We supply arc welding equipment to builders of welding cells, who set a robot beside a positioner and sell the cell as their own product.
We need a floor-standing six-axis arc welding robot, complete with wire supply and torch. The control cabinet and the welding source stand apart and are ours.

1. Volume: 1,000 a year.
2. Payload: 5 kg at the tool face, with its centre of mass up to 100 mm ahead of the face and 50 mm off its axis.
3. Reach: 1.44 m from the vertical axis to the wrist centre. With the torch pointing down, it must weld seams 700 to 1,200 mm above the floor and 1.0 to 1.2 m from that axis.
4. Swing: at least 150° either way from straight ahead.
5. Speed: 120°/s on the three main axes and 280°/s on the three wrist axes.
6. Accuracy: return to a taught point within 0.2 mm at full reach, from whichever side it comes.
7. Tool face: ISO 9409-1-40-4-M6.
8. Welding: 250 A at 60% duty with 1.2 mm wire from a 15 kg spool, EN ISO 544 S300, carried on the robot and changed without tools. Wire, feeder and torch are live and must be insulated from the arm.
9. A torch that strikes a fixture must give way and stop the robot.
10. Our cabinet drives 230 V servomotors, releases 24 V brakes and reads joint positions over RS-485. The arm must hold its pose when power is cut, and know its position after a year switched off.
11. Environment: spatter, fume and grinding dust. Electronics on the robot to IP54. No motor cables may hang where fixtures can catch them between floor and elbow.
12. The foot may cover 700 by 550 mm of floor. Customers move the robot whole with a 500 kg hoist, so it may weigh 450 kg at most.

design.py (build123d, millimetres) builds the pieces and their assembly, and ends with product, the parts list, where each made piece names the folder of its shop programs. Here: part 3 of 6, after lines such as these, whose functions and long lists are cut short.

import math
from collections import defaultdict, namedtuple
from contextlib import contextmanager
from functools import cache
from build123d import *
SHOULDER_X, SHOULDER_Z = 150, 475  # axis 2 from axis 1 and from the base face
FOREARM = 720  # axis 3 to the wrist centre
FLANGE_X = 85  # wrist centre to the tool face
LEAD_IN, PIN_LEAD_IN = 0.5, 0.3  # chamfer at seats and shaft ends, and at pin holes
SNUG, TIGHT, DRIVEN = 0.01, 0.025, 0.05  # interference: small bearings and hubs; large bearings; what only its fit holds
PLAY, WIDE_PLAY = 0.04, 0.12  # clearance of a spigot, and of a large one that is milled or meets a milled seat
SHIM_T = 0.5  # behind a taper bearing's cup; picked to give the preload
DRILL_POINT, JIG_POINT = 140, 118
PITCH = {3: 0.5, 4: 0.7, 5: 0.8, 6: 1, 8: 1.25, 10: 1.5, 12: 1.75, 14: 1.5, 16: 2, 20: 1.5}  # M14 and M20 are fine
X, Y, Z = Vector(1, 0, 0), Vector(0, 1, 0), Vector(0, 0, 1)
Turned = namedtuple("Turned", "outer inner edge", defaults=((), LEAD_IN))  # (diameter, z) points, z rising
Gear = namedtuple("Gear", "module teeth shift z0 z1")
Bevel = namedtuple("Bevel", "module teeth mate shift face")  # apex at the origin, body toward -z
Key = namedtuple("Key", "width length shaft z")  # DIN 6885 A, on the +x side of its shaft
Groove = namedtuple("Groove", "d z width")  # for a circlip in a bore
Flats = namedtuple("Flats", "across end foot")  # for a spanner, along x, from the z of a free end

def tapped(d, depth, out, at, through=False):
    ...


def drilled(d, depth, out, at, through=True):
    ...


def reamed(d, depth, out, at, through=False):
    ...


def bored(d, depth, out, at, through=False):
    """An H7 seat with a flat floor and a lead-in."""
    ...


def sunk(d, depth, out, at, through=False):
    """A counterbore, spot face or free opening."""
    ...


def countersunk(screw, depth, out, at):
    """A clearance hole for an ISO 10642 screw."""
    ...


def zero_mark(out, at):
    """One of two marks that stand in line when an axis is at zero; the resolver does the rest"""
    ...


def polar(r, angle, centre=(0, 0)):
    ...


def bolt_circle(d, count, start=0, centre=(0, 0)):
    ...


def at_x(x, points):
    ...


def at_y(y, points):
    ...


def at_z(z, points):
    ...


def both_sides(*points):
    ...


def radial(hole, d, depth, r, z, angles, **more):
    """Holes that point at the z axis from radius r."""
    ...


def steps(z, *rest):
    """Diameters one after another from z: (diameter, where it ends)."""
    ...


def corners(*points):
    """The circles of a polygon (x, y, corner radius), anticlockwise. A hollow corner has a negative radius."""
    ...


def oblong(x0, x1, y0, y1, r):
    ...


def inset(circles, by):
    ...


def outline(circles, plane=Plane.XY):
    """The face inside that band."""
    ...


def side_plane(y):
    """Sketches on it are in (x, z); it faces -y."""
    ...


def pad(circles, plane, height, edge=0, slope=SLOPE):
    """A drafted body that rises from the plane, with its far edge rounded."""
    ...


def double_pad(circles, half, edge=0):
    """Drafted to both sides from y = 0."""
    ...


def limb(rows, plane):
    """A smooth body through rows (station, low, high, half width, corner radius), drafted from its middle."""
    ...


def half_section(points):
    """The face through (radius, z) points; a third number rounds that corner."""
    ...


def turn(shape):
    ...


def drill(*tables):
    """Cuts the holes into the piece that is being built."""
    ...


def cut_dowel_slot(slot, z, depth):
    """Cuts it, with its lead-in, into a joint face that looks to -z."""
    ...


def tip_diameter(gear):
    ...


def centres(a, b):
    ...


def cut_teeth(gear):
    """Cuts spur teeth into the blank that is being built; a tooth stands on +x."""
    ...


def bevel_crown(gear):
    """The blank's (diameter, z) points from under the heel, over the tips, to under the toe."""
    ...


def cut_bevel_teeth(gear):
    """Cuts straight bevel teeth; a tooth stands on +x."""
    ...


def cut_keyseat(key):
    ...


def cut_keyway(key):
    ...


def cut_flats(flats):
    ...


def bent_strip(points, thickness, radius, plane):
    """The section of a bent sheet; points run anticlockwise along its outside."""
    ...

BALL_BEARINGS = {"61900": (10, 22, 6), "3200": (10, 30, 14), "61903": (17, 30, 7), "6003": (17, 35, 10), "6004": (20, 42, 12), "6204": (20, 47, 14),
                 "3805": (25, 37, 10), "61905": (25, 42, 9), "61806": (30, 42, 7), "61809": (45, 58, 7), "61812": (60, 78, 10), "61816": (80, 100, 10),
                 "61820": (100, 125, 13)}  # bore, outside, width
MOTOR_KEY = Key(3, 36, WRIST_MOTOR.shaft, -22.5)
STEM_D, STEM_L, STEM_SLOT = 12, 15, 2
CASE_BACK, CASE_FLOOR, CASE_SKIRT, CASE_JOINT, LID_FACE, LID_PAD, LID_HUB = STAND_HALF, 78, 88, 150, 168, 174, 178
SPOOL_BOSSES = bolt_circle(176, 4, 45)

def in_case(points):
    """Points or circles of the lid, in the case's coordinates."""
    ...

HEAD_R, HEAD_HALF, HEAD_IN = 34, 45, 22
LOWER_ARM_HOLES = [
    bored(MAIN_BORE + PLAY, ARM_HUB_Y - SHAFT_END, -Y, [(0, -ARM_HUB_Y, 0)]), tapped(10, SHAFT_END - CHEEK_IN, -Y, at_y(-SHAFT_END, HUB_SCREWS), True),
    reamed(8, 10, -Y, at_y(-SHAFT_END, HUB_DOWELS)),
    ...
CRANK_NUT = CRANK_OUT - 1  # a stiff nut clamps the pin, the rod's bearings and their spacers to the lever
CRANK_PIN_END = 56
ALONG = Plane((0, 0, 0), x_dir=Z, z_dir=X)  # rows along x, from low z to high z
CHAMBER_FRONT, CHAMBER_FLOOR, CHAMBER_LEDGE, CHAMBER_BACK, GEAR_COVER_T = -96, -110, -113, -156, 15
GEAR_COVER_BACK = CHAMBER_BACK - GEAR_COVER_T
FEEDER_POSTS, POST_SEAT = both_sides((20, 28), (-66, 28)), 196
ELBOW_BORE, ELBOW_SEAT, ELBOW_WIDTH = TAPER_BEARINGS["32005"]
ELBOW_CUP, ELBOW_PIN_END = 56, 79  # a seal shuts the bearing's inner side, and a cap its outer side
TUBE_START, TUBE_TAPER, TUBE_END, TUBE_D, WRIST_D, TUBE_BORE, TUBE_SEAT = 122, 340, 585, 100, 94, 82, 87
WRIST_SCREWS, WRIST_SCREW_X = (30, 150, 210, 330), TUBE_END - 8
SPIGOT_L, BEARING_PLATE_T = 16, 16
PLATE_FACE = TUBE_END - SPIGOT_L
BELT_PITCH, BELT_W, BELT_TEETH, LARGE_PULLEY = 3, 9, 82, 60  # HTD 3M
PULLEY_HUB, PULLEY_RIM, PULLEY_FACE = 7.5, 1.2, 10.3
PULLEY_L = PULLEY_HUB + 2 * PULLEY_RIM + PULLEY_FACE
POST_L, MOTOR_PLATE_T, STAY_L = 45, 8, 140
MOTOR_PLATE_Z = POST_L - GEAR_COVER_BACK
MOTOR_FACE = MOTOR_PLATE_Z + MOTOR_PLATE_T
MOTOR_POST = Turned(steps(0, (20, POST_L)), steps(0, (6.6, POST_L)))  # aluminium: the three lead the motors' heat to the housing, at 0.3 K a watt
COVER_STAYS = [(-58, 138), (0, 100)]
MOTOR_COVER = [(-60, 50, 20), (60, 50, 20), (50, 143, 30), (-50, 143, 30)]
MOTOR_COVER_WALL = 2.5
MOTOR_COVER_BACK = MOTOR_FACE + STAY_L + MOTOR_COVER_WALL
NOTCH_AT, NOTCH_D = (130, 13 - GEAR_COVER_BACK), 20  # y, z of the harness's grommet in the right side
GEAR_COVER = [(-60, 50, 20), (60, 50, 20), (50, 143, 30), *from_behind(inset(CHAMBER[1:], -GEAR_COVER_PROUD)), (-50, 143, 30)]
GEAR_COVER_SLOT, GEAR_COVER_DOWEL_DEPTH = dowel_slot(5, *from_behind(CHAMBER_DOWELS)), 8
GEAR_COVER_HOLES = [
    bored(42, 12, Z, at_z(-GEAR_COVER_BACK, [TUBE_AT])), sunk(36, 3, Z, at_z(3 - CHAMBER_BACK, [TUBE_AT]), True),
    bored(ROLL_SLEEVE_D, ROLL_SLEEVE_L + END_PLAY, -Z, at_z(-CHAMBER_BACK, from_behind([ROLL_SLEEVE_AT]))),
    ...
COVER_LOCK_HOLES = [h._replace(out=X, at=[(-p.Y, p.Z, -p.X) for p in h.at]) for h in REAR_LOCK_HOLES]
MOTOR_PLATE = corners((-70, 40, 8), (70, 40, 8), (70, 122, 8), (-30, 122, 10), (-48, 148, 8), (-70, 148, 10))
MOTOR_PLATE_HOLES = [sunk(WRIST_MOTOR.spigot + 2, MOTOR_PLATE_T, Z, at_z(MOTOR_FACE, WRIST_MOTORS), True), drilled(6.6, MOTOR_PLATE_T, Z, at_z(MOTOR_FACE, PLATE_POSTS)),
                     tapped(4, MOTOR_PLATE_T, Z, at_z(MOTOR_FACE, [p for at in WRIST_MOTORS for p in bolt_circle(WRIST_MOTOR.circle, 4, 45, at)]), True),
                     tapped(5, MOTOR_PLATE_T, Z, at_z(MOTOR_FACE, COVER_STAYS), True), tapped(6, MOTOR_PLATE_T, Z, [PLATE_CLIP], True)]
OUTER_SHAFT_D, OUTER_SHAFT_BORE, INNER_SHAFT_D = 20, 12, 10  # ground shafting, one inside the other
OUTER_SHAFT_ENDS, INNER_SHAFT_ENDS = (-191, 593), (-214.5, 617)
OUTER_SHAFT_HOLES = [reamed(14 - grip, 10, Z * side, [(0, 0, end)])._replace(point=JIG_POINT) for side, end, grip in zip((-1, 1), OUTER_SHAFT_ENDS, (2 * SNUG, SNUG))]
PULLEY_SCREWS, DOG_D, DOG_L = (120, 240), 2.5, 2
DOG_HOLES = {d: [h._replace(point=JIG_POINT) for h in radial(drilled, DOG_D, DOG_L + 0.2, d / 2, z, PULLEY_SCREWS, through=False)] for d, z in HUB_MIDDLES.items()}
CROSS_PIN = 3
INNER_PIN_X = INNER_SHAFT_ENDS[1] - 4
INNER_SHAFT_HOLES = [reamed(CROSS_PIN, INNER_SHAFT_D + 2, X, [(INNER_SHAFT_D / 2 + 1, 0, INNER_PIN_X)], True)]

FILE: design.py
BEARING_PLATE = Turned(steps(PLATE_FACE - BEARING_PLATE_T, (TUBE_SEAT - PLAY, PLATE_FACE)), steps(PLATE_FACE - BEARING_PLATE_T, (36, PLATE_FACE - 12), (42, PLATE_FACE)), 0.2)


@cache
def make_gear_cover():
    with BuildPart() as cover:
        extrude(outline(GEAR_COVER, Plane.XY.offset(-CHAMBER_BACK)), GEAR_COVER_T, dir=Z)
        drill(*GEAR_COVER_HOLES, *COVER_LOCK_HOLES)
        cut_dowel_slot(GEAR_COVER_SLOT, -CHAMBER_BACK, GEAR_COVER_DOWEL_DEPTH)
    return cover.part


@cache
def make_motor_plate():
    with BuildPart() as plate:
        extrude(outline(MOTOR_PLATE, Plane.XY.offset(MOTOR_PLATE_Z)), MOTOR_PLATE_T, dir=Z)
        drill(*MOTOR_PLATE_HOLES)
    return plate.part


@cache
def make_motor_post():
    with BuildPart() as post:
        turn(MOTOR_POST)
    return post.part


@cache
def motor_cover_room():
    rim = -GEAR_COVER_BACK
    with BuildPart() as room:
        add(pad(inset(MOTOR_COVER, MOTOR_COVER_WALL), Plane.XY.offset(rim), MOTOR_FACE + STAY_L - rim, 8))
        extrude(outline([(*NOTCH_AT, NOTCH_D / 2), (NOTCH_AT[0], rim - 10, NOTCH_D / 2 + 1)], Plane.YZ.offset(60)), 25, dir=X)
    return room.part


@cache
def motor_cover_body():
    return pad(MOTOR_COVER, Plane.XY.offset(-GEAR_COVER_BACK), MOTOR_COVER_BACK + GEAR_COVER_BACK, 8 + MOTOR_COVER_WALL)


@cache
def make_motor_cover():
    with BuildPart() as cover:
        add(motor_cover_body())
        add(motor_cover_room(), mode=Mode.SUBTRACT)
        drill(drilled(5.5, MOTOR_COVER_WALL, Z, at_z(MOTOR_COVER_BACK, COVER_STAYS)))
    return cover.part


@cache
def make_outer_shaft():
    with BuildPart() as shaft:
        turn(Turned([(OUTER_SHAFT_D, z) for z in OUTER_SHAFT_ENDS], [(OUTER_SHAFT_BORE, z) for z in OUTER_SHAFT_ENDS], 0))
        drill(*OUTER_SHAFT_HOLES, *DOG_HOLES[OUTER_SHAFT_D])
    return shaft.part


@cache
def make_inner_shaft():
    with BuildPart() as shaft:
        turn(Turned([(INNER_SHAFT_D, z) for z in INNER_SHAFT_ENDS], edge=0))
        drill(*INNER_SHAFT_HOLES, *DOG_HOLES[INNER_SHAFT_D])
    return shaft.part


@cache
def make_bearing_plate():
    with BuildPart() as plate:
        turn(BEARING_PLATE)
    return plate.part


def pitch_radius(teeth):
    return teeth * BELT_PITCH / (2 * math.pi)


def pulley_hub(teeth):
    return 32 if teeth == LARGE_PULLEY else 16


@cache
def make_pulley(teeth, bore, groove=0):
    """The hub's end is z = 0; a groove lies at that angle from +x."""
    r = pitch_radius(teeth) - 0.38
    with BuildPart() as pulley:
        turn(Turned(steps(0, (pulley_hub(teeth), PULLEY_HUB), (2 * r + 4, PULLEY_HUB + PULLEY_RIM), (2 * r, PULLEY_L - PULLEY_RIM), (2 * r + 4, PULLEY_L)),
                    steps(0, (bore, PULLEY_L)), 0))
        with BuildSketch(Plane.XY.offset(PULLEY_HUB + PULLEY_RIM)):
            with PolarLocations(r, teeth, groove):
                Polygon((0.3, 1.2), (-1.3, 0.6), (-1.3, -0.6), (0.3, -1.2), align=None)
        extrude(amount=PULLEY_FACE, mode=Mode.SUBTRACT)
        drill(*radial(drilled, 4, pulley_hub(teeth) / 2 - 3, pulley_hub(teeth) / 2, PULLEY_HUB / 2, PULLEY_SCREWS))
        if bore == MOTOR_KEY.shaft:
            cut_keyway(MOTOR_KEY)
    return pulley.part


def belt_point(s, h, teeth, apart):
    """So far along the pitch line from behind the large pulley, and h outside it. The small pulley lies on +x."""
    large, small = pitch_radius(LARGE_PULLEY), pitch_radius(teeth)
    leaves = math.acos((large - small) / apart)
    wrap, run = large * (math.pi - leaves), apart * math.sin(leaves)
    if s < wrap:
        return polar(large + h, 180 - math.degrees(s / large))
    if s < wrap + run:
        return polar(s - wrap, math.degrees(leaves) - 90, polar(large + h, math.degrees(leaves)))
    return polar(small + h, math.degrees(leaves - (s - wrap - run) / small), (apart, 0))


@cache
def make_timing_belt(teeth, apart):
    tooth = [(0.45, -1.5), (1, -0.36), (BELT_PITCH - 1, -0.36), (BELT_PITCH - 0.45, -1.5)]
    upper = [belt_point(k * BELT_PITCH + s, h, teeth, apart) for k in range(BELT_TEETH // 2) for s, h in tooth]
    with BuildPart() as belt:
        with BuildSketch():
            add(outline([(0, 0, pitch_radius(LARGE_PULLEY) + 0.8), (apart, 0, pitch_radius(teeth) + 0.8)]))
            Polygon(*[(x, -y) for x, y in upper], *upper[::-1], align=None, mode=Mode.SUBTRACT)
        extrude(amount=BELT_W / 2, both=True)
    return belt.part


# ======================================================================== Wrist (origin at the wrist centre; the spur gears' z runs outward)
FORK_IN, FORK_SEAT, POCKET_Y, WRIST_HALF, SIDE_COVER_T = 26, 28, 35, 48, 2
CROSS_PINION = Gear(1, 12, 0.4, POCKET_Y, 46)
IDLER = Gear(1, 43, -0.4, 35.5, 45.5)
WRIST_WHEEL = Gear(1, 72, 0.4, 36.5, 45)
CROSS_X = -82
IDLER_X = (centres(IDLER, WRIST_WHEEL) ** 2 - centres(IDLER, CROSS_PINION) ** 2 + CROSS_X ** 2) / (2 * CROSS_X)
IDLER_AT = (IDLER_X, math.sqrt(centres(IDLER, WRIST_WHEEL) ** 2 - IDLER_X ** 2))
# An idler stands on two eccentrics at right angles. The bush moves it across the line of centres, which opens or closes both meshes;
# the sleeve on the bush moves it along that line, which shares the play between them. One screw clamps both.
IDLER_FOOT, IDLER_FOOT_D, IDLER_BUSH_D, IDLER_THROW, IDLER_HEAD = 5, 10, 12, 0.4, 47.5
IDLER_BUSH_AT = (IDLER_X, IDLER_AT[1] - IDLER_THROW)
IDLER_SCREW = (IDLER_X + IDLER_THROW, IDLER_BUSH_AT[1])
BEND_BEVEL_PINION, BEND_BEVEL_WHEEL = Bevel(1.5, 20, 50, 0.1, 7), Bevel(1.5, 50, 20, -0.1, 7)
TURN_BEVEL_PINION, TURN_BEVEL_WHEEL = Bevel(1.5, 12, 20, 0.25, 5), Bevel(1.5, 20, 12, -0.25, 5)
FLANGE_BEVEL_PINION, FLANGE_BEVEL_WHEEL = Bevel(1.5, 16, 24, 0.15, 7), Bevel(1.5, 24, 16, -0.15, 7)
WRIST_BACK, WRIST_R = TUBE_END - FOREARM, WRIST_D / 2
WRIST_ROWS = [(WRIST_BACK, -47, 47, 47, 44), (-108, -47, 47, 50, 27), (-70, -47, 47, 51, 15), (-10, -46.5, 46.5, 51, 5)]
FORK_GAP = [(CROSS_X, 0, -46.5), (-72, 64, 3), (70, 64, 3), (70, -64, 3), (-72, -64, 3)][::-1]
BEVEL_ROOM_R, BEVEL_ROOM_HALF, THROAT_D = 40.5, 22, 80
CROSS_BORE, CROSS_SEAT_D, CROSS_WIDTH = BALL_BEARINGS["3805"]
CROSS_SEAT = POCKET_Y - CROSS_WIDTH  # where the bearing on a bevel wheel's hub begins
CROSS_KEY = Key(3, 10, 10, 24)
BEVEL_KEY = CROSS_KEY._replace(z=-CROSS_KEY.z)
KEEPERS = bolt_circle(45, 2, 100, (CROSS_X, 0))  # screws whose washers hold that bearing's outer ring
BEVEL_NOSE, BEVEL_PIN = 1, 4  # from the apex to the end of the flange wheel's hub, and to its cross pin
WRIST_SHAFT_D, BEVEL_HUB = 10, 16
GEAR_POCKET = [(0, 0, 39), (-75, 0, 32)]
SIDE_COVER = inset(GEAR_POCKET, -7)
SIDE_COVER_SCREWS = [(42.5, 0), *both_sides(polar(42.5, 100), polar(35.5, 135, GEAR_POCKET[1][:2]))]
FORK_BEARINGS = {1: "61809", -1: "61806"}  # left and right
GREASE_X, GREASE_HOLE, NIPPLE_AT = -40, 20, (-45, -40, -46)

# Grease ports of the bevel room, which set screws plug: in between the two pairs from above, and out below
BEVEL_PORTS = [tapped(6, 9, Z * side, [(-100, 0, side * WRIST_R)], True) for side in (1, -1)]
SIDE_COVER_HOLES = [drilled(3.4, SIDE_COVER_T, Z, at_z(SIDE_COVER_T, SIDE_COVER_SCREWS)), drilled(GREASE_HOLE, SIDE_COVER_T, Z, [(GREASE_X, 0, SIDE_COVER_T)])]


def cheek_holes(side):
    on_floor = lambda points: [(x, side * POCKET_Y, -side * y) for x, y in points]
    out, seat = Y * side, BALL_BEARINGS[FORK_BEARINGS[side]][1]
    return [bored(seat, POCKET_Y - FORK_SEAT, out, on_floor([(0, 0)])), sunk(seat - 3, FORK_SEAT - FORK_IN, out, [(0, side * FORK_SEAT, 0)], True),
            bored(CROSS_SEAT_D, CROSS_WIDTH, out, on_floor([(CROSS_X, 0)])), sunk(CROSS_SEAT_D - 3, CROSS_SEAT - BEVEL_ROOM_HALF, out, [(CROSS_X, side * CROSS_SEAT, 0)], True),
            bored(IDLER_FOOT_D, IDLER_FOOT + 0.5, out, on_floor([IDLER_SCREW])), tapped(5, POCKET_Y - BEVEL_ROOM_HALF, out, on_floor([IDLER_SCREW]), True),
            tapped(4, POCKET_Y - BEVEL_ROOM_HALF, out, on_floor(KEEPERS), True), tapped(3, 8, out, at_y(side * WRIST_HALF, SIDE_COVER_SCREWS))]


WRIST_HOUSING_HOLES = [
    *cheek_holes(1), *cheek_holes(-1), zero_mark(X, (WRIST_R + 1.5, FORK_IN + 4, 0))._replace(point=JIG_POINT), tapped(6, 12, -Z, [NIPPLE_AT], True), *BEVEL_PORTS,
    *(tapped(4, 9, Vector(0, *polar(1, a)), at_x(WRIST_SCREW_X - FOREARM, [polar(TUBE_SEAT / 2, a)])) for a in WRIST_SCREWS),
]
TILT_HALF, TILT_R, TILT_NOSE_D, TILT_NOSE = 25, 26, 49, 72
FLANGE_BEARINGS = (24, 55)
SPACER_X, SPACER_SCREWS = 44, (90, 270)
BEND_SCREWS, BEND_DOWEL = [polar(10, a) for a in (120, 180, 240)], [polar(10, 0)]
TRUNNION_FOOT, TRUNNION_D, TRUNNION_END = TILT_HALF - 2, 45, POCKET_Y + 1
TRUNNION_SCREWS = bolt_circle(37.5, 3, 60)
_, PINION_SEAT_D, PINION_WIDTH = BALL_BEARINGS["3200"]
PINION_SEAT = 20  # where the flange pinion's bearing begins
TILT_BODY_HOLES = [
    bored(42, TILT_NOSE - FLANGE_BEARINGS[0], X, [(TILT_NOSE, 0, 0)]), sunk(38, FLANGE_BEARINGS[0] - 6, X, [(FLANGE_BEARINGS[0], 0, 0)]), sunk(29, 5, X, [(6, 0, 0)]),
    bored(TRUNNION_D + PLAY / 2, TILT_HALF - TRUNNION_FOOT, Y, [(0, TILT_HALF, 0)]), sunk(PINION_SEAT_D + 0.2, TRUNNION_FOOT - PINION_SEAT, Y, [(0, TRUNNION_FOOT, 0)]),
    sunk(28, 11, Y, [(0, PINION_SEAT, 0)]), tapped(3, 8.2, Y, at_y(TRUNNION_FOOT, TRUNNION_SCREWS)),
    *(zero_mark(Y, (x, TILT_NOSE_D / 2, 0)) for x in (WRIST_R + 6, TILT_NOSE - 4)),
    bored(30, 2, -Y, [(0, -TILT_HALF, 0)]), tapped(5, 11, -Y, at_y(2 - TILT_HALF, BEND_SCREWS)), reamed(5, 5, -Y, at_y(2 - TILT_HALF, BEND_DOWEL), True),
    *(countersunk(4, 5, Z * side, [(SPACER_X, 0, side * TILT_NOSE_D / 2)]) for side in (1, -1)),
]
TILT_PORTS = [tapped(6, 6.5, Z * side, [(17, 0, side * TILT_NOSE_D / 2)], True) for side in (1, -1)]  # likewise for the last pair
TRUNNION = Turned(steps(TRUNNION_FOOT, (TRUNNION_D + SNUG, POCKET_Y), (TRUNNION_D + 3, TRUNNION_END)),
                  steps(TRUNNION_FOOT, (PINION_SEAT_D, PINION_SEAT + PINION_WIDTH), (PINION_SEAT_D - 4, TRUNNION_END)), 0.3)
TRUNNION_HOLES = [countersunk(3, TRUNNION_END - TRUNNION_FOOT, Z, at_z(TRUNNION_END, TRUNNION_SCREWS))]
# A shim under the bend wheel's shoulder is picked to preload the fork's two bearings lightly.
BEND_WHEEL_BLANK = Turned(steps(TILT_HALF - 2, (30 + SNUG, POCKET_Y + SHIM_T), (33, WRIST_WHEEL.z0), (tip_diameter(WRIST_WHEEL), WRIST_WHEEL.z1)), edge=0.3)
BEND_WHEEL_HOLES = [drilled(5.5, 22, Z, at_z(WRIST_WHEEL.z1, BEND_SCREWS)), sunk(9, 5.5, Z, at_z(WRIST_WHEEL.z1, BEND_SCREWS)),
                    reamed(5, 22, Z, at_z(WRIST_WHEEL.z1, BEND_DOWEL), True), sunk(6, 10, Z, at_z(WRIST_WHEEL.z1, BEND_DOWEL))]  # the dowel sits in the soft journal
TURN_KEY = Key(3, 10, 10, 39.5)
TURN_WHEEL_BLANK = Turned(steps(PINION_SEAT + PINION_WIDTH, (16, WRIST_WHEEL.z0), (tip_diameter(WRIST_WHEEL), WRIST_WHEEL.z1)),
                          steps(PINION_SEAT + PINION_WIDTH, (WRIST_SHAFT_D, WRIST_WHEEL.z1)), 0.3)
IDLER_BORE, IDLER_SEAT, IDLER_WIDTH = BALL_BEARINGS["61903"]
IDLER_SHOULDER, IDLER_HUB = 37, 46.5  # the outer ring sits in an N7 seat, between this shoulder and a circlip
IDLER_GROOVE = Groove(31.4, IDLER_SHOULDER + IDLER_WIDTH, 1.3)  # to DIN 472
IDLER_BLANK = Turned(steps(IDLER.z0, (tip_diameter(IDLER), IDLER.z1), (37, IDLER_HUB)), steps(IDLER.z0, (27, IDLER_SHOULDER), (IDLER_SEAT - 2 * SNUG, IDLER_HUB)), 0.3)
IDLER_SLEEVE = Turned(steps(POCKET_Y + 0.5, (IDLER_BORE, IDLER_GROOVE.z), (20.5, IDLER.z1)), edge=0.2)
IDLER_SLEEVE_HOLES = [reamed(IDLER_BUSH_D, IDLER.z1 - POCKET_Y - 0.5, Z, [(0, -IDLER_THROW, IDLER.z1)], True)]
IDLER_SLOT_W, IDLER_SLOT_DEEP = 3, 1  # across the sleeve's head, for a peg key
IDLER_BUSH = Turned(steps(POCKET_Y - IDLER_FOOT, (IDLER_BUSH_D - PLAY / 2, IDLER.z1), (16, IDLER_HEAD)), edge=0.2)
IDLER_BUSH_FOOT = [(IDLER_THROW, 0, (IDLER_FOOT_D - SNUG) / 2)]
IDLER_STEP = POCKET_Y + 0.2  # short of the floor, so that the screw clamps the bearing
IDLER_BUSH_HEAD = Flats(14, IDLER_HEAD, IDLER.z1 - 0.5)
IDLER_BUSH_HOLES = [countersunk(5, IDLER_HEAD - POCKET_Y + IDLER_FOOT, Z, [(IDLER_THROW, 0, IDLER_HEAD)])]
CROSS_SHAFT = Turned(steps(15, (WRIST_SHAFT_D + TIGHT, POCKET_Y), (tip_diameter(CROSS_PINION), CROSS_PINION.z1)), edge=0.3)
FLANGE_PIN_HOLES = [reamed(CROSS_PIN, 12, X, [(6, 0, BEVEL_PIN)], True)]
FLANGE_WHEEL_HOLES = [reamed(CROSS_PIN, 18, X, [(9, 0, -BEVEL_PIN)], True)]


def bevel_wheel_blank(gear, hub, nose=()):
    """hub: its start and steps up to the wheel's back; nose: a step that runs on toward the apex."""
    crown = bevel_crown(gear)
    outer = [*steps(*hub), (crown[0][0], hub[-1][1]), *crown, *steps(crown[-1][1], *nose)]
    return Turned(outer, steps(hub[0], (WRIST_SHAFT_D, outer[-1][1])), 0)


def bevel_pinion_blank(gear, shaft, bore=()):
    """shaft: its start and steps up to the last diameter, which runs on to the teeth."""
    under, tip, _, (_, nose) = bevel_crown(gear)
    crown = [under, tip, (tip[0] * nose / tip[1], nose)]
    inner = steps(shaft[0], *bore[:-1], (bore[-1], crown[-1][1])) if bore else ()
    return Turned([*steps(*shaft[:-1], (shaft[-1], crown[0][1])), *crown], inner, 0)


APEX = FOREARM + CROSS_X
CROSS_JOURNAL = (-POCKET_Y, (CROSS_BORE + SNUG, SHIM_T - CROSS_SEAT))
BEND_BEVEL_BLANK = bevel_wheel_blank(BEND_BEVEL_WHEEL, (*CROSS_JOURNAL, (28, -19)))
TURN_BEVEL_BLANK = bevel_wheel_blank(TURN_BEVEL_WHEEL, CROSS_JOURNAL)
FLANGE_BEVEL_BLANK = bevel_wheel_blank(FLANGE_BEVEL_WHEEL, (1 - FLANGE_BEARINGS[0], (14, -15.5)), [(BEVEL_HUB, -BEVEL_NOSE)])
BEND_PINION_BLANK = bevel_pinion_blank(BEND_BEVEL_PINION, (PLATE_FACE + SHIM_T - APEX, 27), ((OUTER_SHAFT_D - TIGHT, OUTER_SHAFT_ENDS[1] - APEX), 12))
BEND_PINION_SCREW = PLATE_FACE - APEX + 10
BEND_PINION_HOLES = radial(tapped, 4, 5, 13.5, BEND_PINION_SCREW, (0, 90), through=True)
TURN_PINION_BLANK = bevel_pinion_blank(TURN_BEVEL_PINION, (-29.4, 15), ((INNER_SHAFT_D, INNER_SHAFT_ENDS[1] - APEX), 0))
TURN_PINION_HOLES = [reamed(CROSS_PIN, 17, X, [(8.5, 0, INNER_PIN_X - APEX)], True)]
FLANGE_PINION_BLANK = bevel_pinion_blank(FLANGE_BEVEL_PINION, (-47.3, (WRIST_SHAFT_D + SNUG, -WRIST_WHEEL.z1 - 1.1), (9.6, -WRIST_WHEEL.z1),
                                                               (WRIST_SHAFT_D + SNUG, SHIM_T - PINION_SEAT), 14))  # groove to DIN 471
FLANGE_PINION_KEY = TURN_KEY._replace(z=-TURN_KEY.z)
FLANGE_SPACER = Turned(steps(FLANGE_BEARINGS[0] + 9, (42 - PLAY, FLANGE_BEARINGS[1])), steps(FLANGE_BEARINGS[0] + 9, (32, FLANGE_BEARINGS[1])), 0.3)
FLANGE_SPACER_HOLES = radial(tapped, 4, 6, 21, SPACER_X, SPACER_SCREWS, through=True)
# Tool face to ISO 9409-1-40-4-M6
TOOL_SCREWS, TOOL_DOWEL, TOOL_RECESS = bolt_circle(40, 4, 45), [polar(20, 90)], 25
TOOL_FLANGE = Turned(steps(BEVEL_NOSE, (WRIST_SHAFT_D + SNUG, FLANGE_BEARINGS[0]), (25 + SNUG, FLANGE_BEARINGS[1] + 9), (30, TILT_NOSE + 1), (50, FLANGE_X)),
                     steps(BEVEL_NOSE, (0, FLANGE_X - 6), (TOOL_RECESS, FLANGE_X)))
TOOL_FLANGE_HOLES = [tapped(6, 12, Z, at_z(FLANGE_X, TOOL_SCREWS), True), reamed(6, 7, Z, at_z(FLANGE_X, TOOL_DOWEL)), *FLANGE_PIN_HOLES,
                     zero_mark(X, (25, 0, TILT_NOSE + 5))._replace(point=JIG_POINT)]


@cache
def wrist_housing_body():
    with BuildPart() as housing:
        add(limb(WRIST_ROWS, ALONG))
        add(double_pad([(0, 0, WRIST_R + 2)], WRIST_HALF + 4))
    return housing.part


@cache
def wrist_housing_rooms():
    with BuildPart() as gear_room:
        extrude(outline([(0, 0, THROAT_D / 2)], Plane.YZ.offset(CROSS_X)), 100, dir=-X)
        Box(500, 2 * BEVEL_ROOM_HALF, 100, mode=Mode.INTERSECT)
        extrude(outline([(CROSS_X, 0, BEVEL_ROOM_R)], Plane.XZ), BEVEL_ROOM_HALF, both=True)
    with BuildPart() as gap:
        extrude(outline(FORK_GAP, Plane.XZ), FORK_IN, both=True)
    return [gear_room.part, gap.part]


@cache
def make_wrist_housing():
    with BuildPart() as housing:
        add(wrist_housing_body())
        Box(400, 2 * WRIST_HALF, 200, mode=Mode.INTERSECT)
        extrude(outline([(0, 0, (TUBE_SEAT - WIDE_PLAY) / 2)], Plane.YZ.offset(WRIST_BACK)), SPIGOT_L, dir=-X)
        chamfer(housing.edges().sort_by(Axis.X)[0], LEAD_IN)
        add(wrist_housing_rooms(), mode=Mode.SUBTRACT)
        for side in (1, -1):
            extrude(outline(GEAR_POCKET, side_plane(side * POCKET_Y)), 20, dir=Y * side, mode=Mode.SUBTRACT)
        drill(*WRIST_HOUSING_HOLES)
    return housing.part


@cache
def make_wrist_cover():
    with BuildPart() as cover:
        extrude(outline(SIDE_COVER), SIDE_COVER_T, dir=Z)
        drill(*SIDE_COVER_HOLES)
    return cover.part


@cache
def make_grease_plug():
    with BuildPart() as plug:
        turn(Turned([(GREASE_HOLE - 0.5, -1), (GREASE_HOLE + 0.8, 0), *steps(0, (GREASE_HOLE, SIDE_COVER_T), (GREASE_HOLE + 8, SIDE_COVER_T + 2))], edge=0.8))
    return plug.part


@cache
def make_grease_nipple():
    """DIN 71412 A, M6."""
    with BuildPart() as nipple:
        turn(Turned([*steps(-5.5, (6, 3)), (4.6, 6), (6.5, 8), (4, 10.5)], edge=0))
        with BuildSketch():
            RegularPolygon(3.5, 6, major_radius=False)
        extrude(amount=3)
    return nipple.part


@cache
def tilt_body_casting():
    with BuildPart() as body:
        Cylinder(TILT_R, 2 * TILT_HALF, rotation=(90, 0, 180))
        extrude(outline([(0, 0, TILT_NOSE_D / 2)], Plane.YZ), TILT_NOSE, dir=X)
    return body.part


@cache
def make_tilt_body():
    with BuildPart() as body:
        add(tilt_body_casting())
        drill(*TILT_BODY_HOLES, *TILT_PORTS)
    return body.part


@cache
def make_trunnion():
    with BuildPart() as trunnion:
        turn(TRUNNION)
        drill(*TRUNNION_HOLES)
    return trunnion.part


@cache
def make_bend_wheel():
    with BuildPart() as wheel:
        turn(BEND_WHEEL_BLANK)
        drill(*BEND_WHEEL_HOLES)
        cut_teeth(WRIST_WHEEL)
    return wheel.part


@cache
def make_turn_wheel():
    with BuildPart() as wheel:
        turn(TURN_WHEEL_BLANK)
        cut_keyway(TURN_KEY)
        cut_teeth(WRIST_WHEEL)
    return wheel.part


@cache
def make_idler():
    with BuildPart() as idler:
        turn(IDLER_BLANK)
        extrude(outline([(0, 0, IDLER_GROOVE.d / 2)], Plane.XY.offset(IDLER_GROOVE.z)), IDLER_GROOVE.width, dir=Z, mode=Mode.SUBTRACT)
        cut_teeth(IDLER)
    return idler.part


@cache
def make_idler_circlip():
    with BuildPart() as clip:
        with BuildSketch():
            Circle(IDLER_GROOVE.d / 2)
            with Locations((0.6, 0)):
                Circle(IDLER_GROOVE.d / 2 - 2.4, mode=Mode.SUBTRACT)
            with Locations(*both_sides(polar(IDLER_GROOVE.d / 2 - 2.6, 22))):
                Circle(2.2)
                Circle(1, mode=Mode.SUBTRACT)
            Rectangle(IDLER_GROOVE.d, 6, align=(Align.MIN, Align.CENTER), mode=Mode.SUBTRACT)
        extrude(amount=1.2)
    return clip.part


@cache
def make_idler_sleeve():
    with BuildPart() as sleeve:
        turn(IDLER_SLEEVE)
        drill(*IDLER_SLEEVE_HOLES)
        with Locations((0, 0, IDLER.z1)):
            Box(IDLER_SLOT_W, 2 * IDLER_BORE, 2 * IDLER_SLOT_DEEP, mode=Mode.SUBTRACT)
    return sleeve.part


@cache
def make_idler_bush():
    with BuildPart() as bush:
        turn(IDLER_BUSH)
        with BuildSketch(Plane.XY.offset(IDLER_STEP)):
            Circle(IDLER_BORE)
            add(outline(IDLER_BUSH_FOOT), mode=Mode.SUBTRACT)
        extrude(amount=-2 * IDLER_FOOT, mode=Mode.SUBTRACT)
        cut_flats(IDLER_BUSH_HEAD)
        drill(*IDLER_BUSH_HOLES)
    return bush.part


@cache
def make_cross_shaft():
    with BuildPart() as shaft:
        turn(CROSS_SHAFT)
        cut_keyseat(CROSS_KEY)
        cut_teeth(CROSS_PINION)
    return shaft.part


@cache
def make_bend_bevel_wheel():
    with BuildPart() as wheel:
        turn(BEND_BEVEL_BLANK)
        cut_keyway(BEVEL_KEY)
        cut_bevel_teeth(BEND_BEVEL_WHEEL)
    return wheel.part


@cache
def make_turn_bevel_wheel():
    with BuildPart() as wheel:
        turn(TURN_BEVEL_BLANK)
        cut_keyway(BEVEL_KEY)
        cut_bevel_teeth(TURN_BEVEL_WHEEL)
    return wheel.part


@cache
def make_flange_bevel_wheel():
    with BuildPart() as wheel:
        turn(FLANGE_BEVEL_BLANK)
        drill(*FLANGE_WHEEL_HOLES)
        cut_bevel_teeth(FLANGE_BEVEL_WHEEL)
    return wheel.part


@cache
def make_bend_bevel_pinion():
    with BuildPart() as pinion:
        turn(BEND_PINION_BLANK)
        drill(*BEND_PINION_HOLES)
        cut_bevel_teeth(BEND_BEVEL_PINION)
    return pinion.part


@cache
def make_turn_bevel_pinion():
    with BuildPart() as pinion:
        turn(TURN_PINION_BLANK)
        drill(*TURN_PINION_HOLES)
        cut_bevel_teeth(TURN_BEVEL_PINION)
    return pinion.part


@cache
def make_flange_bevel_pinion():
    with BuildPart() as pinion:
        turn(FLANGE_PINION_BLANK)
        cut_keyseat(FLANGE_PINION_KEY)
        cut_bevel_teeth(FLANGE_BEVEL_PINION)
    return pinion.part


@cache
def make_flange_spacer():
    with BuildPart() as spacer:
        turn(FLANGE_SPACER)
        drill(*FLANGE_SPACER_HOLES)
    return spacer.part


@cache
def make_tool_flange():
    with BuildPart() as flange:
        turn(TOOL_FLANGE)
        drill(*TOOL_FLANGE_HOLES)
    return flange.part


# ======================================================================== Wire spool (z outward from the robot's middle, origin on the spool's axis)
SPOOL_X, SPOOL_Z = 168, 576  # on the stand
SPOOL_BRACKET_T = 8
SHELL_D, SHELL_T, SHELL_BACK, SHELL_SEAM, SHELL_LAP, SHELL_FRONT = 332, 2.5, LID_HUB + SPOOL_BRACKET_T, 268, 8, 342
REEL_D, REEL_W, REEL_BORE, REEL_Z = 300, 103, 50.5, 208  # EN ISO 544 S300, with its smallest bore
DRIVE_PIN_AT, DRIVE_HOLE = (44.5, 0), 10  # to the same standard
SHELL_DRAFT, SHELL_OVER = 2, 0.15  # degrees; and what the formed side wall stands proud on its outside
OUTLET_ANGLE, OUTLET_Z, OUTLET_D = 132, 238, 20
# On the left side y points down.
SPOOL_FIXINGS = [(x + SHOULDER_X - SPOOL_X, SPOOL_Z - SHOULDER_Z - y) for x, y in in_case(SPOOL_BOSSES)]
SPOOL_BRACKET = [(0, 0, 60), (SHOULDER_X - SPOOL_X, SPOOL_Z - SHOULDER_Z, 102)]
AXLE_SCREWS = bolt_circle(76, 3, 90)
SPOOL_BRACKET_HOLES = [countersunk(8, SPOOL_BRACKET_T, Z, at_z(SHELL_BACK, SPOOL_FIXINGS)), tapped(6, SPOOL_BRACKET_T, Z, at_z(SHELL_BACK, AXLE_SCREWS), True),
                       reamed(20, SPOOL_BRACKET_T, Z, [(0, 0, SHELL_BACK)], True)]
BRAKE_Z, BRAKE_T, HUB_FLOOR = 197, 2, 262  # the hub's drag brake
SPOOL_AXLE = Turned(steps(LID_HUB, (20 + DRIVEN, SHELL_BACK), (40, BRAKE_Z), (20 - 0.1, HUB_FLOOR - 1), (10, SHELL_FRONT + 12)))
SPOOL_HUB = Turned(steps(BRAKE_Z + BRAKE_T, (104, REEL_Z), (REEL_BORE - 0.5, REEL_Z + REEL_W - 5), (48, REEL_Z + REEL_W + 16)),
                   steps(BRAKE_Z + BRAKE_T, (20, HUB_FLOOR), (34, REEL_Z + REEL_W + 16)))
SPOOL_HUB_HOLES = [reamed(8, REEL_Z - BRAKE_Z - BRAKE_T, -Z, [(*DRIVE_PIN_AT, BRAKE_Z + BRAKE_T)], True)]
HUB_THREAD = (48, 2)
HUB_NUT = Turned(steps(0, (74, 15)), steps(0, (HUB_THREAD[0], 15)), 1)
DRAG_D, DRAG_WIRE, DRAG_COILS, DRAG_FREE, DRAG_FITTED = 18, 2.5, 6, 34, 26


def shell_section(floor, rim, r, wall=0):
    """Half the room inside a formed shell's outer face, or wall further in. The cover steps out to r where it laps the back."""
    way = math.copysign(1, rim - floor)
    side = lambda at_rim, z: (at_rim - abs(rim - z) * math.tan(math.radians(SHELL_DRAFT)) - wall, z)
    bead = [(*side(SHELL_R, SHELL_SEAM + 14), 5 + wall), (*side(r, SHELL_SEAM + 6), 7 - wall)] if r > SHELL_R else []
    return [(0, floor + way * wall), (*side(SHELL_R, floor + way * wall), 18 - wall), *bead, side(r, rim), (0, rim)]


SHELL_R = SHELL_D / 2 - SHELL_T - 0.9
BACK_SHELL = (SHELL_BACK, SHELL_SEAM, SHELL_R)
FRONT_SHELL = (SHELL_FRONT, SHELL_SEAM - SHELL_LAP, SHELL_D / 2)
OUTLET_R = SHELL_R - (SHELL_SEAM - OUTLET_Z) * math.tan(math.radians(SHELL_DRAFT))
OUTLET = Rot(0, 0, OUTLET_ANGLE) * Pos(OUTLET_R, 0, OUTLET_Z) * Rot(0, 90 + SHELL_DRAFT, 90)  # on the shell's wall, and square to it
BACK_SHELL_HOLES = [sunk(41, SHELL_T, Z, [(0, 0, SHELL_BACK + SHELL_T)], True), drilled(6.6, SHELL_T, -Z, at_z(SHELL_BACK, AXLE_SCREWS)),
                    *radial(drilled, OUTLET_D + 0.5, 6, BACK_SHELL[2], OUTLET_Z, [OUTLET_ANGLE])]
FRONT_SHELL_HOLES = [drilled(10.5, SHELL_T, Z, [(0, 0, SHELL_FRONT)])]
SHELL_FIELD, SHELL_FIELD_H = oblong(-56, 56, -58, -26, 12), 2  # sunk, over the knob


def shell_field(wall=0):
    return pad(inset(SHELL_FIELD, -0.4 * wall), Plane.XY.offset(SHELL_FRONT - wall), -SHELL_FIELD_H, slope=1)


@cache
def make_spool_bracket():
    with BuildPart() as bracket:
        extrude(outline(SPOOL_BRACKET, Plane.XY.offset(LID_HUB)), SPOOL_BRACKET_T, dir=Z)
        drill(*SPOOL_BRACKET_HOLES)
    return bracket.part


@cache
def make_spool_shell():
    with BuildPart() as shell:
        revolve(half_section(shell_section(*BACK_SHELL)), Axis.Z)
        revolve(half_section(shell_section(*BACK_SHELL, SHELL_T)), Axis.Z, mode=Mode.SUBTRACT)
        drill(*BACK_SHELL_HOLES)
    return shell.part


@cache
def make_spool_cover():
    with BuildPart() as shell:
        revolve(half_section(shell_section(*FRONT_SHELL)), Axis.Z)
        revolve(half_section(shell_section(*FRONT_SHELL, SHELL_T)), Axis.Z, mode=Mode.SUBTRACT)
        add(shell_field(SHELL_T))
        add(shell_field(), mode=Mode.SUBTRACT)
        drill(*FRONT_SHELL_HOLES)
    return shell.part


@cache
def make_spool_axle():
    with BuildPart() as axle:
        turn(SPOOL_AXLE)
    return axle.part


@cache
def make_spool_hub():
    with BuildPart() as hub:
        turn(SPOOL_HUB)
        drill(*SPOOL_HUB_HOLES)
    return hub.part


@cache
def make_hub_nut():
    with BuildPart() as nut:
        turn(HUB_NUT)
    return nut.part


@cache
def make_drag_spring():
    with BuildPart() as spring:
        turn(Turned(steps(0, (DRAG_D, DRAG_FITTED)), steps(0, (DRAG_D - 2 * DRAG_WIRE, DRAG_FITTED)), 0))
    return spring.part


@cache
def make_wire_spool():
    with BuildPart() as reel:
        turn(Turned(steps(0, (REEL_D, 5), (REEL_D - 20, REEL_W - 5), (REEL_D, REEL_W)), steps(0, (REEL_BORE, 5), (190, REEL_W - 5), (REEL_BORE, REEL_W))))
        drill(drilled(DRIVE_HOLE, REEL_W, Z, [(*DRIVE_PIN_AT, REEL_W)]))
    return reel.part


@cache
def make_nut(d, across, height, insert=0):
    with BuildPart() as nut:
        with BuildSketch():
            RegularPolygon(across / 2, 6, major_radius=False)
            Circle(d / 2, mode=Mode.SUBTRACT)
        extrude(amount=height)
        if insert:
            turn(Turned([(0.94 * across, height), (0.8 * across, height + insert)], steps(height, (d, height + insert)), 0))
    return nut.part


@cache
def make_cover_knob():
    with BuildPart() as knob:
        turn(Turned(steps(0, (24, 4), (40, 15)), steps(0, (10, 13), (0, 15)), 1))
        with PolarLocations(23, 7):
            Cylinder(6, 40, mode=Mode.SUBTRACT)
    return knob.part


HOSE_D = 30
GLAND_L, GLAND_AXIS = 52, Location((0, 0, -2.5), (0, 45, 0))  # it leans the way that the wire leaves the reel
GLAND_THREAD, GLAND_NUT_ACROSS, GLAND_NUT_H = 8, 24, 3  # M20 x 1.5 to EN 60423
GLAND_NOSE = Turned(steps(-GLAND_THREAD, (OUTLET_D, 1)), steps(-GLAND_THREAD, (14, 1)))
GLAND_NUT_SEAT = SHELL_T + 0.6  # the nut's corners bear on the curved wall


@cache
def make_hose_gland():
    """Its threaded nose goes through the shell into a lock nut; z = 0 bears on the outside."""
    with BuildPart() as gland:
        extrude(outline([(0, 0, HOSE_D / 2 + 3)], Plane(GLAND_AXIS).offset(GLAND_L)), -GLAND_L - 16)
        split(bisect_by=Plane.XY)
        turn(GLAND_NOSE)
        with Locations(GLAND_AXIS * Pos(0, 0, GLAND_L)):
            Hole(4, GLAND_L)
    return gland.part


# ======================================================================== Feeder bracket (as the elbow housing)
CHANNEL_ENDS, CHANNEL_HALF, CHANNEL_TOP, CHANNEL_LOW, CHANNEL_T, CHANNEL_BEND = (-426, 190), 55, 268, 232, 4, 4
CHANNEL_PATH = [(CHANNEL_HALF, CHANNEL_LOW), (CHANNEL_HALF, CHANNEL_TOP), (-CHANNEL_HALF, CHANNEL_TOP), (-CHANNEL_HALF, CHANNEL_LOW)]
FEEDER_POST = Turned(steps(POST_SEAT, (26, CHANNEL_TOP - CHANNEL_T)), steps(POST_SEAT, (9, CHANNEL_TOP - CHANNEL_T)))
FEEDER_SCREWS = both_sides((-10, 40), (-242, 40))
# The feeder is live. It stands on four insulating feet, and a bush that runs on into each foot keeps the screw and its washer off the plate
FEEDER_FOOT, FEEDER_PLATE_T, BUSH_D, BUSH_COLLAR, BUSH_LAP = 10, 6, 9, 3, 6
INSULATING_FOOT = Turned(steps(0, (18, FEEDER_FOOT)), steps(0, (BUSH_D, FEEDER_FOOT)))
INSULATING_BUSH = Turned(steps(-FEEDER_PLATE_T - BUSH_LAP, (BUSH_D - 0.2, 0), (16, BUSH_COLLAR)), steps(-FEEDER_PLATE_T - BUSH_LAP, (5.5, BUSH_COLLAR)), 0.3)
WIRE_Z = 338  # the wire's line through the feeder
ARM_SCREWS = [(-366, 246), (-408, 246)]
SADDLE_SCREWS = [(150, 0), (176, 0)]
LEAD_HOLE, LEAD_HOLE_D = (-385, 22), 40  # for the weld lead
CHANNEL_HOLES = [drilled(9, CHANNEL_T, Z, at_z(CHANNEL_TOP, FEEDER_POSTS)), drilled(6.6, CHANNEL_T, Z, at_z(CHANNEL_TOP, SADDLE_SCREWS)),
                 drilled(9, CHANNEL_T, Y, at_y(CHANNEL_HALF, ARM_SCREWS)), drilled(LEAD_HOLE_D, CHANNEL_T, Z, at_z(CHANNEL_TOP, [LEAD_HOLE])),
                 drilled(5.5, CHANNEL_T, Z, at_z(CHANNEL_TOP, FEEDER_SCREWS))]
HOSE_ARM_T = 8
HOSE_ARM = corners((-350, 261, 4), (-424, 261, 4), (-418, 186, 6), (-545, 226, 30), (-628, 214, 12), (-650, 180, 10),
                   (-596, 136, 10), (-570, 160, 14), (-388, 124, 8), (-378, 226, 6), (-350, 232, 4))
HOSE_AT, HOSE_SLOPE, CLAMP_W = (-614, 176), 228, 42
CLAMP_HOLES, CLAMP_THREAD = both_sides((0, 23)), 18
HOSE_CLAMP_SCREWS = [polar(y, HOSE_SLOPE + 90, HOSE_AT) for _, y in CLAMP_HOLES]
HOSE_ARM_HOLES = [drilled(9, HOSE_ARM_T, Z, at_z(HOSE_ARM_T, ARM_SCREWS)), drilled(6.6, HOSE_ARM_T, Z, at_z(HOSE_ARM_T, HOSE_CLAMP_SCREWS))]
TORCH_CABLE_D = 16
SADDLE = corners((138, CHANNEL_TOP, 1), (195, CHANNEL_TOP, 4.5), (199, 232, 6), (256, 232, 6), (222, 282, 40), (138, 284, 4))  # the torch cable runs down over it
SADDLE_HALF = 18
SADDLE_HOLES = [tapped(6, 17, -Y, [(x, CHANNEL_TOP, 0) for x, _ in SADDLE_SCREWS], True)]


@cache
def make_feeder_bracket():
    with BuildPart() as channel:
        extrude(bent_strip(CHANNEL_PATH, CHANNEL_T, CHANNEL_BEND, Plane.YZ.offset(CHANNEL_ENDS[0])), CHANNEL_ENDS[1] - CHANNEL_ENDS[0], dir=X)
        drill(*CHANNEL_HOLES)
    return channel.part


@cache
def make_feeder_post():
    with BuildPart() as post:
        turn(FEEDER_POST)
    return post.part


@cache
def make_feeder_foot():
    with BuildPart() as foot:
        turn(INSULATING_FOOT)
    return foot.part


@cache
def make_insulating_bush():
    with BuildPart() as bush:
        turn(INSULATING_BUSH)
    return bush.part


@cache
def make_hose_arm():
    with BuildPart() as arm:
        extrude(outline(HOSE_ARM), HOSE_ARM_T, dir=Z)
        drill(*HOSE_ARM_HOLES)
    return arm.part


@cache
def make_cable_saddle():
    with BuildPart() as saddle:
        extrude(outline(SADDLE), SADDLE_HALF, both=True)
        drill(*SADDLE_HOLES)
    return saddle.part


@cache
def make_hose_clamp():
    """DIN 3015: the hose runs along x, the screws come from z = 0."""
    with BuildPart() as clamp:
        extrude(outline(oblong(-15, 15, -31, 31, 6)), CLAMP_W, dir=Z)
        drill(drilled(HOSE_D, 30, X, [(15, 0, CLAMP_W / 2)]), drilled(6, CLAMP_W, Z, at_z(CLAMP_W, CLAMP_HOLES)),
              sunk(6.6, CLAMP_W - CLAMP_THREAD, -Z, at_z(0, CLAMP_HOLES)))
    return clamp.part


FEED_ROLLS = [(x, WIRE_Z + side * 15.5) for x in (-45, -100) for side in (1, -1)]
FEEDER_FRONT, FEEDER_REAR, FEEDER_SOCKET = 48, -228, (-75, -76, 310)


@cache
def make_wire_feeder():
    """An open four-roll feeder: drive plate, geared motor, pressure knobs, torch socket, inlet and gas valve."""
    top = CHANNEL_TOP + FEEDER_FOOT
    with BuildPart() as feeder:
        extrude(outline(oblong(FEEDER_REAR - 26, 8, -50, 50, 8), Plane.XY.offset(top)), FEEDER_PLATE_T, dir=Z)
        extrude(outline(corners((-150, top + 1, 2), (6, top + 1, 2), (14, 362, 8), (-60, 374, 30), (-150, 360, 10)), side_plane(-8)), 14, dir=-Y)
        add(pad(oblong(-115, -35, top + 2, 350, 14), side_plane(-20), 48, 6))
        add(pad([(-38, top + 36, 28)], Plane.YZ.offset(-105), FEEDER_REAR + 105, 5))
        add(pad([(0, WIRE_Z, 18)], Plane.YZ.offset(-22), FEEDER_FRONT + 22, 3))
        add(pad([(0, WIRE_Z, 12)], Plane.YZ.offset(-124), FEEDER_REAR + 124, 2))
        add(pad(oblong(FEEDER_REAR + 1, -170, 12, 42, 5), Plane.XY.offset(top + 1), 40, 3))
        add(pad([(*FEEDER_SOCKET[::2], 7)], side_plane(FEEDER_SOCKET[1] + 10), 10))
        for x, height in ((0, 50), (-138, 32)):
            add(pad([(x, 0, 6)], Plane.XY.offset(WIRE_Z), height - 10))
            add(pad([(x, 0, 14)], Plane.XY.offset(WIRE_Z + height - 18), 18, 3))
        drill(drilled(BUSH_D, FEEDER_PLATE_T, -Z, at_z(top, FEEDER_SCREWS)), sunk(10, 10, Y, at_y(-8, FEED_ROLLS)))
    return feeder.part


@cache
def make_feed_roll():
    with BuildPart() as roll:
        turn(Turned([*steps(-18, (10, -8), (30, -1)), (28, 0), *steps(1, (30, 8), (14, 14))]))
    return roll.part


# ======================================================================== Torch (the sensor's z and the holder's x are axis 6; the torch's z is the wire)
# A sprung collision sensor carries the torch. It gives way at 8 N m, under what the wrist is rated for, and its contact stops the drives
SENSOR_D, SENSOR_CASE, SENSOR_L, SENSOR_FLOOR = 58, 21, 30, 3.5
SENSOR_SCREWS, SENSOR_DOWELS = bolt_circle(43, 2), both_sides((0, 8))
SENSOR_SOCKET = (-SENSOR_D / 2 - 4, 0, 13)
TORCH_X, TORCH_ANGLE = 39, 52  # where the torch crosses axis 6, from the sensor's face, and its slope
HOLDER_HALF, HOLDER_SLIT, HOLDER_FOOT_HALF, HOLDER_FOOT_T = 15, 1.5, 28, 9
HANDLE_D, NECK_D, NECK_WALL = 22, 14, 4


def by_torch(along, across):
    """A point of the holder's side view, from the torch's axis."""
    return polar(across, 90 - TORCH_ANGLE, polar(along, -TORCH_ANGLE, (TORCH_X, 0)))


HOLDER = corners((0, -13, 1), (21, -13, 8), (*by_torch(13, -16), 3), (*by_torch(13, 27), 4), (*by_torch(-13, 27), 4), (*by_torch(-13, -14), 4.5),
                 (11, 13, 3), (0, 13, 1))
HOLDER_SCREW = by_torch(0, 19)
TORCH_WAY = Vector(*polar(1, -TORCH_ANGLE))
TORCH_HOLDER_HOLES = [drilled(6.6, HOLDER_FOOT_T, -X, [(0, y, x) for x, y in SENSOR_SCREWS]), reamed(4, 6, -X, [(0, y, x) for x, y in SENSOR_DOWELS]),
                      reamed(HANDLE_D, 28, TORCH_WAY, [(*by_torch(13, 0), 0)], True),
                      tapped(6, 2 * HOLDER_HALF, Z, [(*HOLDER_SCREW, HOLDER_HALF)], True), sunk(6.6, HOLDER_HALF, Z, [(*HOLDER_SCREW, HOLDER_HALF)])]
NECK_BACK, NECK_END, NECK_THREAD = -30, 52, 10  # the torch cable's nut screws on its back
NECK_INLET = Location((0, 0, NECK_BACK), (0, 180, 0))
CABLE_NUT_WEB, CABLE_NUT_SKIRT, HANDLE_LAP_D = 4, 5, 17  # the nut's insulation laps the handle, so that no live metal is bare
HANDLE_END, TIP_SEAT, TIP_END, NOZZLE_END = 40, 83, 104, 107
TORCH_NECK = Turned(steps(NECK_BACK, (NECK_D, NECK_END)), steps(NECK_BACK, (NECK_D - 2 * NECK_WALL, NECK_END)))
TORCH_HANDLE = Turned(steps(NECK_BACK + NECK_THREAD, (HANDLE_LAP_D, NECK_BACK + NECK_THREAD + CABLE_NUT_SKIRT), (HANDLE_D, 13), (25, HANDLE_END)),
                      steps(NECK_BACK + NECK_THREAD, (NECK_D + 0.1, HANDLE_END)))
GAS_DIFFUSER = Turned(steps(HANDLE_END, (18, 58), (12, TIP_SEAT)), steps(HANDLE_END, (NECK_D, NECK_END), (13, NECK_END + 3), (5, TIP_SEAT - 9), (6, TIP_SEAT)), 0.3)  # M14 x 1 and M6
GAS_HOLES = radial(drilled, 2, 4.5, 6, 62, (0, 90, 180, 270))
DIFFUSER_FLATS = Flats(10, TIP_SEAT, TIP_SEAT - 8)
CONTACT_TIP = Turned([*steps(TIP_SEAT - 7, (6, TIP_SEAT), (8, TIP_END - 8)), (5, TIP_END)], steps(TIP_SEAT - 7, (1.3, TIP_END)), 0.2)  # M6 x 28
NOZZLE_SEAT, INSULATOR_END = HANDLE_END + 2, 57
NOZZLE_INSULATOR = Turned(steps(HANDLE_END, (27, NOZZLE_SEAT), (24, INSULATOR_END)), steps(HANDLE_END, (18, INSULATOR_END)), 0.3)  # M24 x 1 and M18 x 1
GAS_NOZZLE = Turned([(27, NOZZLE_SEAT), (27, NOZZLE_END - 12), (22, NOZZLE_END)], [*steps(NOZZLE_SEAT, (24, INSULATOR_END + 2), (23, NOZZLE_END - 12)), (18, NOZZLE_END)], 0.3)

@cache
def make_collision_sensor():
    """Its back fits ISO 9409-1-40-4-M6."""
    with BuildPart() as case:
        turn(Turned(steps(-4, (TOOL_RECESS - PLAY, 0), (SENSOR_D, SENSOR_CASE)), steps(-4, (0, 6), (24, SENSOR_CASE))))
        extrude(outline([(*SENSOR_SOCKET[1:], 4)], Plane.YZ.offset(SENSOR_SOCKET[0])), 6, dir=X)
        drill(drilled(6.6, SENSOR_CASE, Z, at_z(SENSOR_CASE, TOOL_SCREWS)), sunk(11, SENSOR_CASE - SENSOR_FLOOR, Z, at_z(SENSOR_CASE, TOOL_SCREWS)),
              reamed(6, 9, -Z, at_z(0, TOOL_DOWEL)))
    return case.part


@cache
def make_sensor_plate():
    thickness = SENSOR_L - SENSOR_CASE - 1
    with BuildPart() as plate:
        turn(Turned(steps(6, (24, SENSOR_L - thickness), (2 * HOLDER_FOOT_HALF, SENSOR_L))))
        drill(drilled(11, thickness, Z, at_z(SENSOR_L, TOOL_SCREWS)), tapped(6, thickness, Z, at_z(SENSOR_L, SENSOR_SCREWS), True),
              reamed(4, 7, Z, at_z(SENSOR_L, SENSOR_DOWELS)))
    return plate.part


@cache
def make_torch_holder():
    with BuildPart() as holder:
        extrude(outline(HOLDER), HOLDER_FOOT_HALF, both=True)
        split(bisect_by=Plane.YZ.offset(HOLDER_FOOT_T), keep=Keep.BOTTOM)
        extrude(outline(HOLDER), HOLDER_HALF, both=True)
        drill(*TORCH_HOLDER_HOLES)
        with Locations(Location((*by_torch(0, 20), 0), -TORCH_ANGLE)):
            Box(40, 30, HOLDER_SLIT, mode=Mode.SUBTRACT)
    return holder.part


@cache
def make_torch_neck():
    with BuildPart() as neck:
        turn(TORCH_NECK)
    return neck.part


@cache
def make_cable_nut():
    """The torch cable's end, which passes current and gas into the neck; the neck's end is z = 0."""
    with BuildPart() as nut:
        mouth = -NECK_THREAD - CABLE_NUT_SKIRT
        turn(Turned([*steps(mouth, (HANDLE_D, 6)), (19, 16)],
                    steps(mouth, (HANDLE_LAP_D + 0.2, -NECK_THREAD), (NECK_D, 0), (NECK_D - 2 * NECK_WALL, CABLE_NUT_WEB), (TORCH_CABLE_D + 1, 16))))
    return nut.part


@cache
def make_torch_handle():
    with BuildPart() as handle:
        turn(TORCH_HANDLE)
    return handle.part


@cache
def make_gas_diffuser():
    with BuildPart() as diffuser:
        turn(GAS_DIFFUSER)
        drill(*GAS_HOLES)
        cut_flats(DIFFUSER_FLATS)
    return diffuser.part


@cache
def make_contact_tip():
    with BuildPart() as tip:
        turn(CONTACT_TIP)
        cut_flats(Flats(7, TIP_SEAT, TIP_SEAT + 6))
    return tip.part


@cache
def make_nozzle_insulator():
    with BuildPart() as insulator:
        turn(NOZZLE_INSULATOR)
    return insulator.part


@cache
def make_gas_nozzle():
    with BuildPart() as nozzle:
        turn(GAS_NOZZLE)
    return nozzle.part


# ======================================================================== Pieces
ORANGE, BLACK, GEAR_STEEL = "#d9541e paint", "#2b2523 paint", "case-hardening steel 16MnCr5"
MADE = [
    ("mild steel S235", BLACK, "Foot plate", "Column half", "Top plate"),
    ("cast iron", ORANGE, "Base", "Base cover", "Stand", "Right gear case", "Left gear case"),
    ("ductile iron", ORANGE, "Lower arm", "Crank", "Tilt body"),
    ("aluminium A356", ORANGE, "Rear hood", "Case lid", "Elbow housing", "Wrist housing"),
    ("aluminium 6061-T6", ORANGE, "Gear cover", "Equipment block"),
    ("aluminium 6061-T6", "aluminium", "Motor plate", "Bearing plate", "Torch holder"),
    ("aluminium 6061-T6", BLACK, "Feeder post"),
    ("aluminium 5052-H32", ORANGE, "Wrist cover"),
    ("mild steel S235", ORANGE, "Connector plate", "Arm hatch", "Spool bracket"),
    ("structural steel S355", ORANGE, "Rod eye", "Rod tube", "Forearm tube", "Feeder bracket", "Hose arm"),
    ("structural steel S355", ORANGE, "Stop pin"),
    ("alloy steel 42CrMo4", "zinc steel", "Spool axle"),
    ("steel C45", ORANGE, "Spring collar", "Bearing carrier"),
    ("steel C45", "steel", "Waist shaft", "Roll shaft", "Trunnion", "Idler bush", "Flange spacer"),
    ("alloy steel 42CrMo4", "blackened steel", "Arm stop", "Crank pin", "Rod pin", "Elbow pin", "Tool flange"),
    ("hardened shaft steel", "ground steel", "Outer shaft", "Inner shaft"),
    # No machine here grinds flanks. The last wheels of the axes that no weight preloads are hobbed from tempered steel, and not quenched after
    ("alloy steel 42CrMo4", "steel", "Waist wheel", "Roll wheel", "Bend wheel", "Turn wheel"),
    (GEAR_STEEL, "ground steel", "Motor pinion", "First wheel", "Pinion shaft", "Main wheel",
     "Roll motor pinion", "Roll first wheel", "Roll pinion shaft", "Cross shaft", "Idler",
     "Bend bevel pinion", "Bend bevel wheel", "Turn bevel pinion", "Turn bevel wheel", "Flange bevel pinion"),
    ("spring steel", ORANGE, "Balance spring"),
    ("spring steel", "steel", "Drag spring"),
    ("ABS", "#d9541e plastic", "Motor cover"),
    ("ABS", "#2c2c2a plastic", "Spool shell", "Spool cover"),
    ("acetal (POM)", "black plastic", "Spool hub", "Hub nut"),
    ("acetal (POM)", "#8e2a1e plastic", "Cable saddle"),
    ("phenolic laminate", "black plastic", "Torch handle"),
    ("copper", "copper", "Torch neck"),
    ("brass C360", "brass", "Gas diffuser"),
    ("copper", "blackened steel", "Gas nozzle"),
    ("FR4", "green plastic", "Measurement board"),
    ("steel C45", "steel", "Eccentric cup", "Eccentric sleeve", "Seal ring", "Preload ring"),
    ("aluminium 6061-T6", "aluminium", "Motor post"),
    (GEAR_STEEL, "ground steel", "Flange bevel wheel"),
    ("steel C45", "steel", "Idler sleeve"),
    ("mild steel S235", BLACK, "Rear column half", "Column hatch"),
    ("phenolic laminate", "brown plastic", "Feeder foot", "Insulating bush"),
]
PIECES = {name: {"folder": name.lower().replace(" ", "_"), "material": material, "finish": finish} for material, finish, *names in MADE for name in names}


def thread(male, d, z0, z1, pitch=None, at=(0, 0)):
    return {"male": male, "d": d, "pitch": pitch or PITCH[d], "from": [*at, z0], "to": [*at, z1]}


def threads_of(*tables):
    return [{"male": False, "d": h.d, "pitch": PITCH[h.d], "from": Vector(p), "to": Vector(p) - h.out * h.depth} for h in tables for p in h.at]


THREADS = {
    "Lower arm": threads_of(*(h for h in LOWER_ARM_HOLES if h.kind == "tapped" and h.d == 20)),
    "Elbow pin": [thread(True, 20, HEAD_IN + 1, HEAD_HALF - 9.5), thread(True, ELBOW_BORE, ELBOW_PIN_END - 9, ELBOW_PIN_END, 1.5)],
    "Roll shaft": [thread(True, 55, -142, -129.5, 2)],
    "Spool axle": [thread(True, 10, HUB_FLOOR + 14, SHELL_FRONT + 12)],
    "Spool hub": [thread(True, HUB_THREAD[0], REEL_Z + REEL_W - 1.5, REEL_Z + REEL_W + 16, HUB_THREAD[1])],
    "Hub nut": [thread(False, HUB_THREAD[0], 0, 15, HUB_THREAD[1])],
    "Eccentric cup": [thread(True, STEM_D, -STEM_L, -4)],
    "Crank pin": [thread(True, 12, CRANK_NUT + 2, CRANK_PIN_END)],
    "Torch neck": [thread(True, NECK_D, HANDLE_END - 1, NECK_END, 1), thread(True, NECK_D, NECK_BACK, NECK_BACK + NECK_THREAD + 1, 1)],
    "Gas nozzle": [thread(False, 24, NOZZLE_SEAT, INSULATOR_END + 2, 1)],
    "Gas diffuser": [thread(True, 18, HANDLE_END, INSULATOR_END, 1), thread(False, NECK_D, HANDLE_END, NECK_END, 1), thread(False, 6, TIP_SEAT - 9, TIP_SEAT)],
}
for piece, planned in THREADS.items():
    PIECES[piece]["threads"] = planned
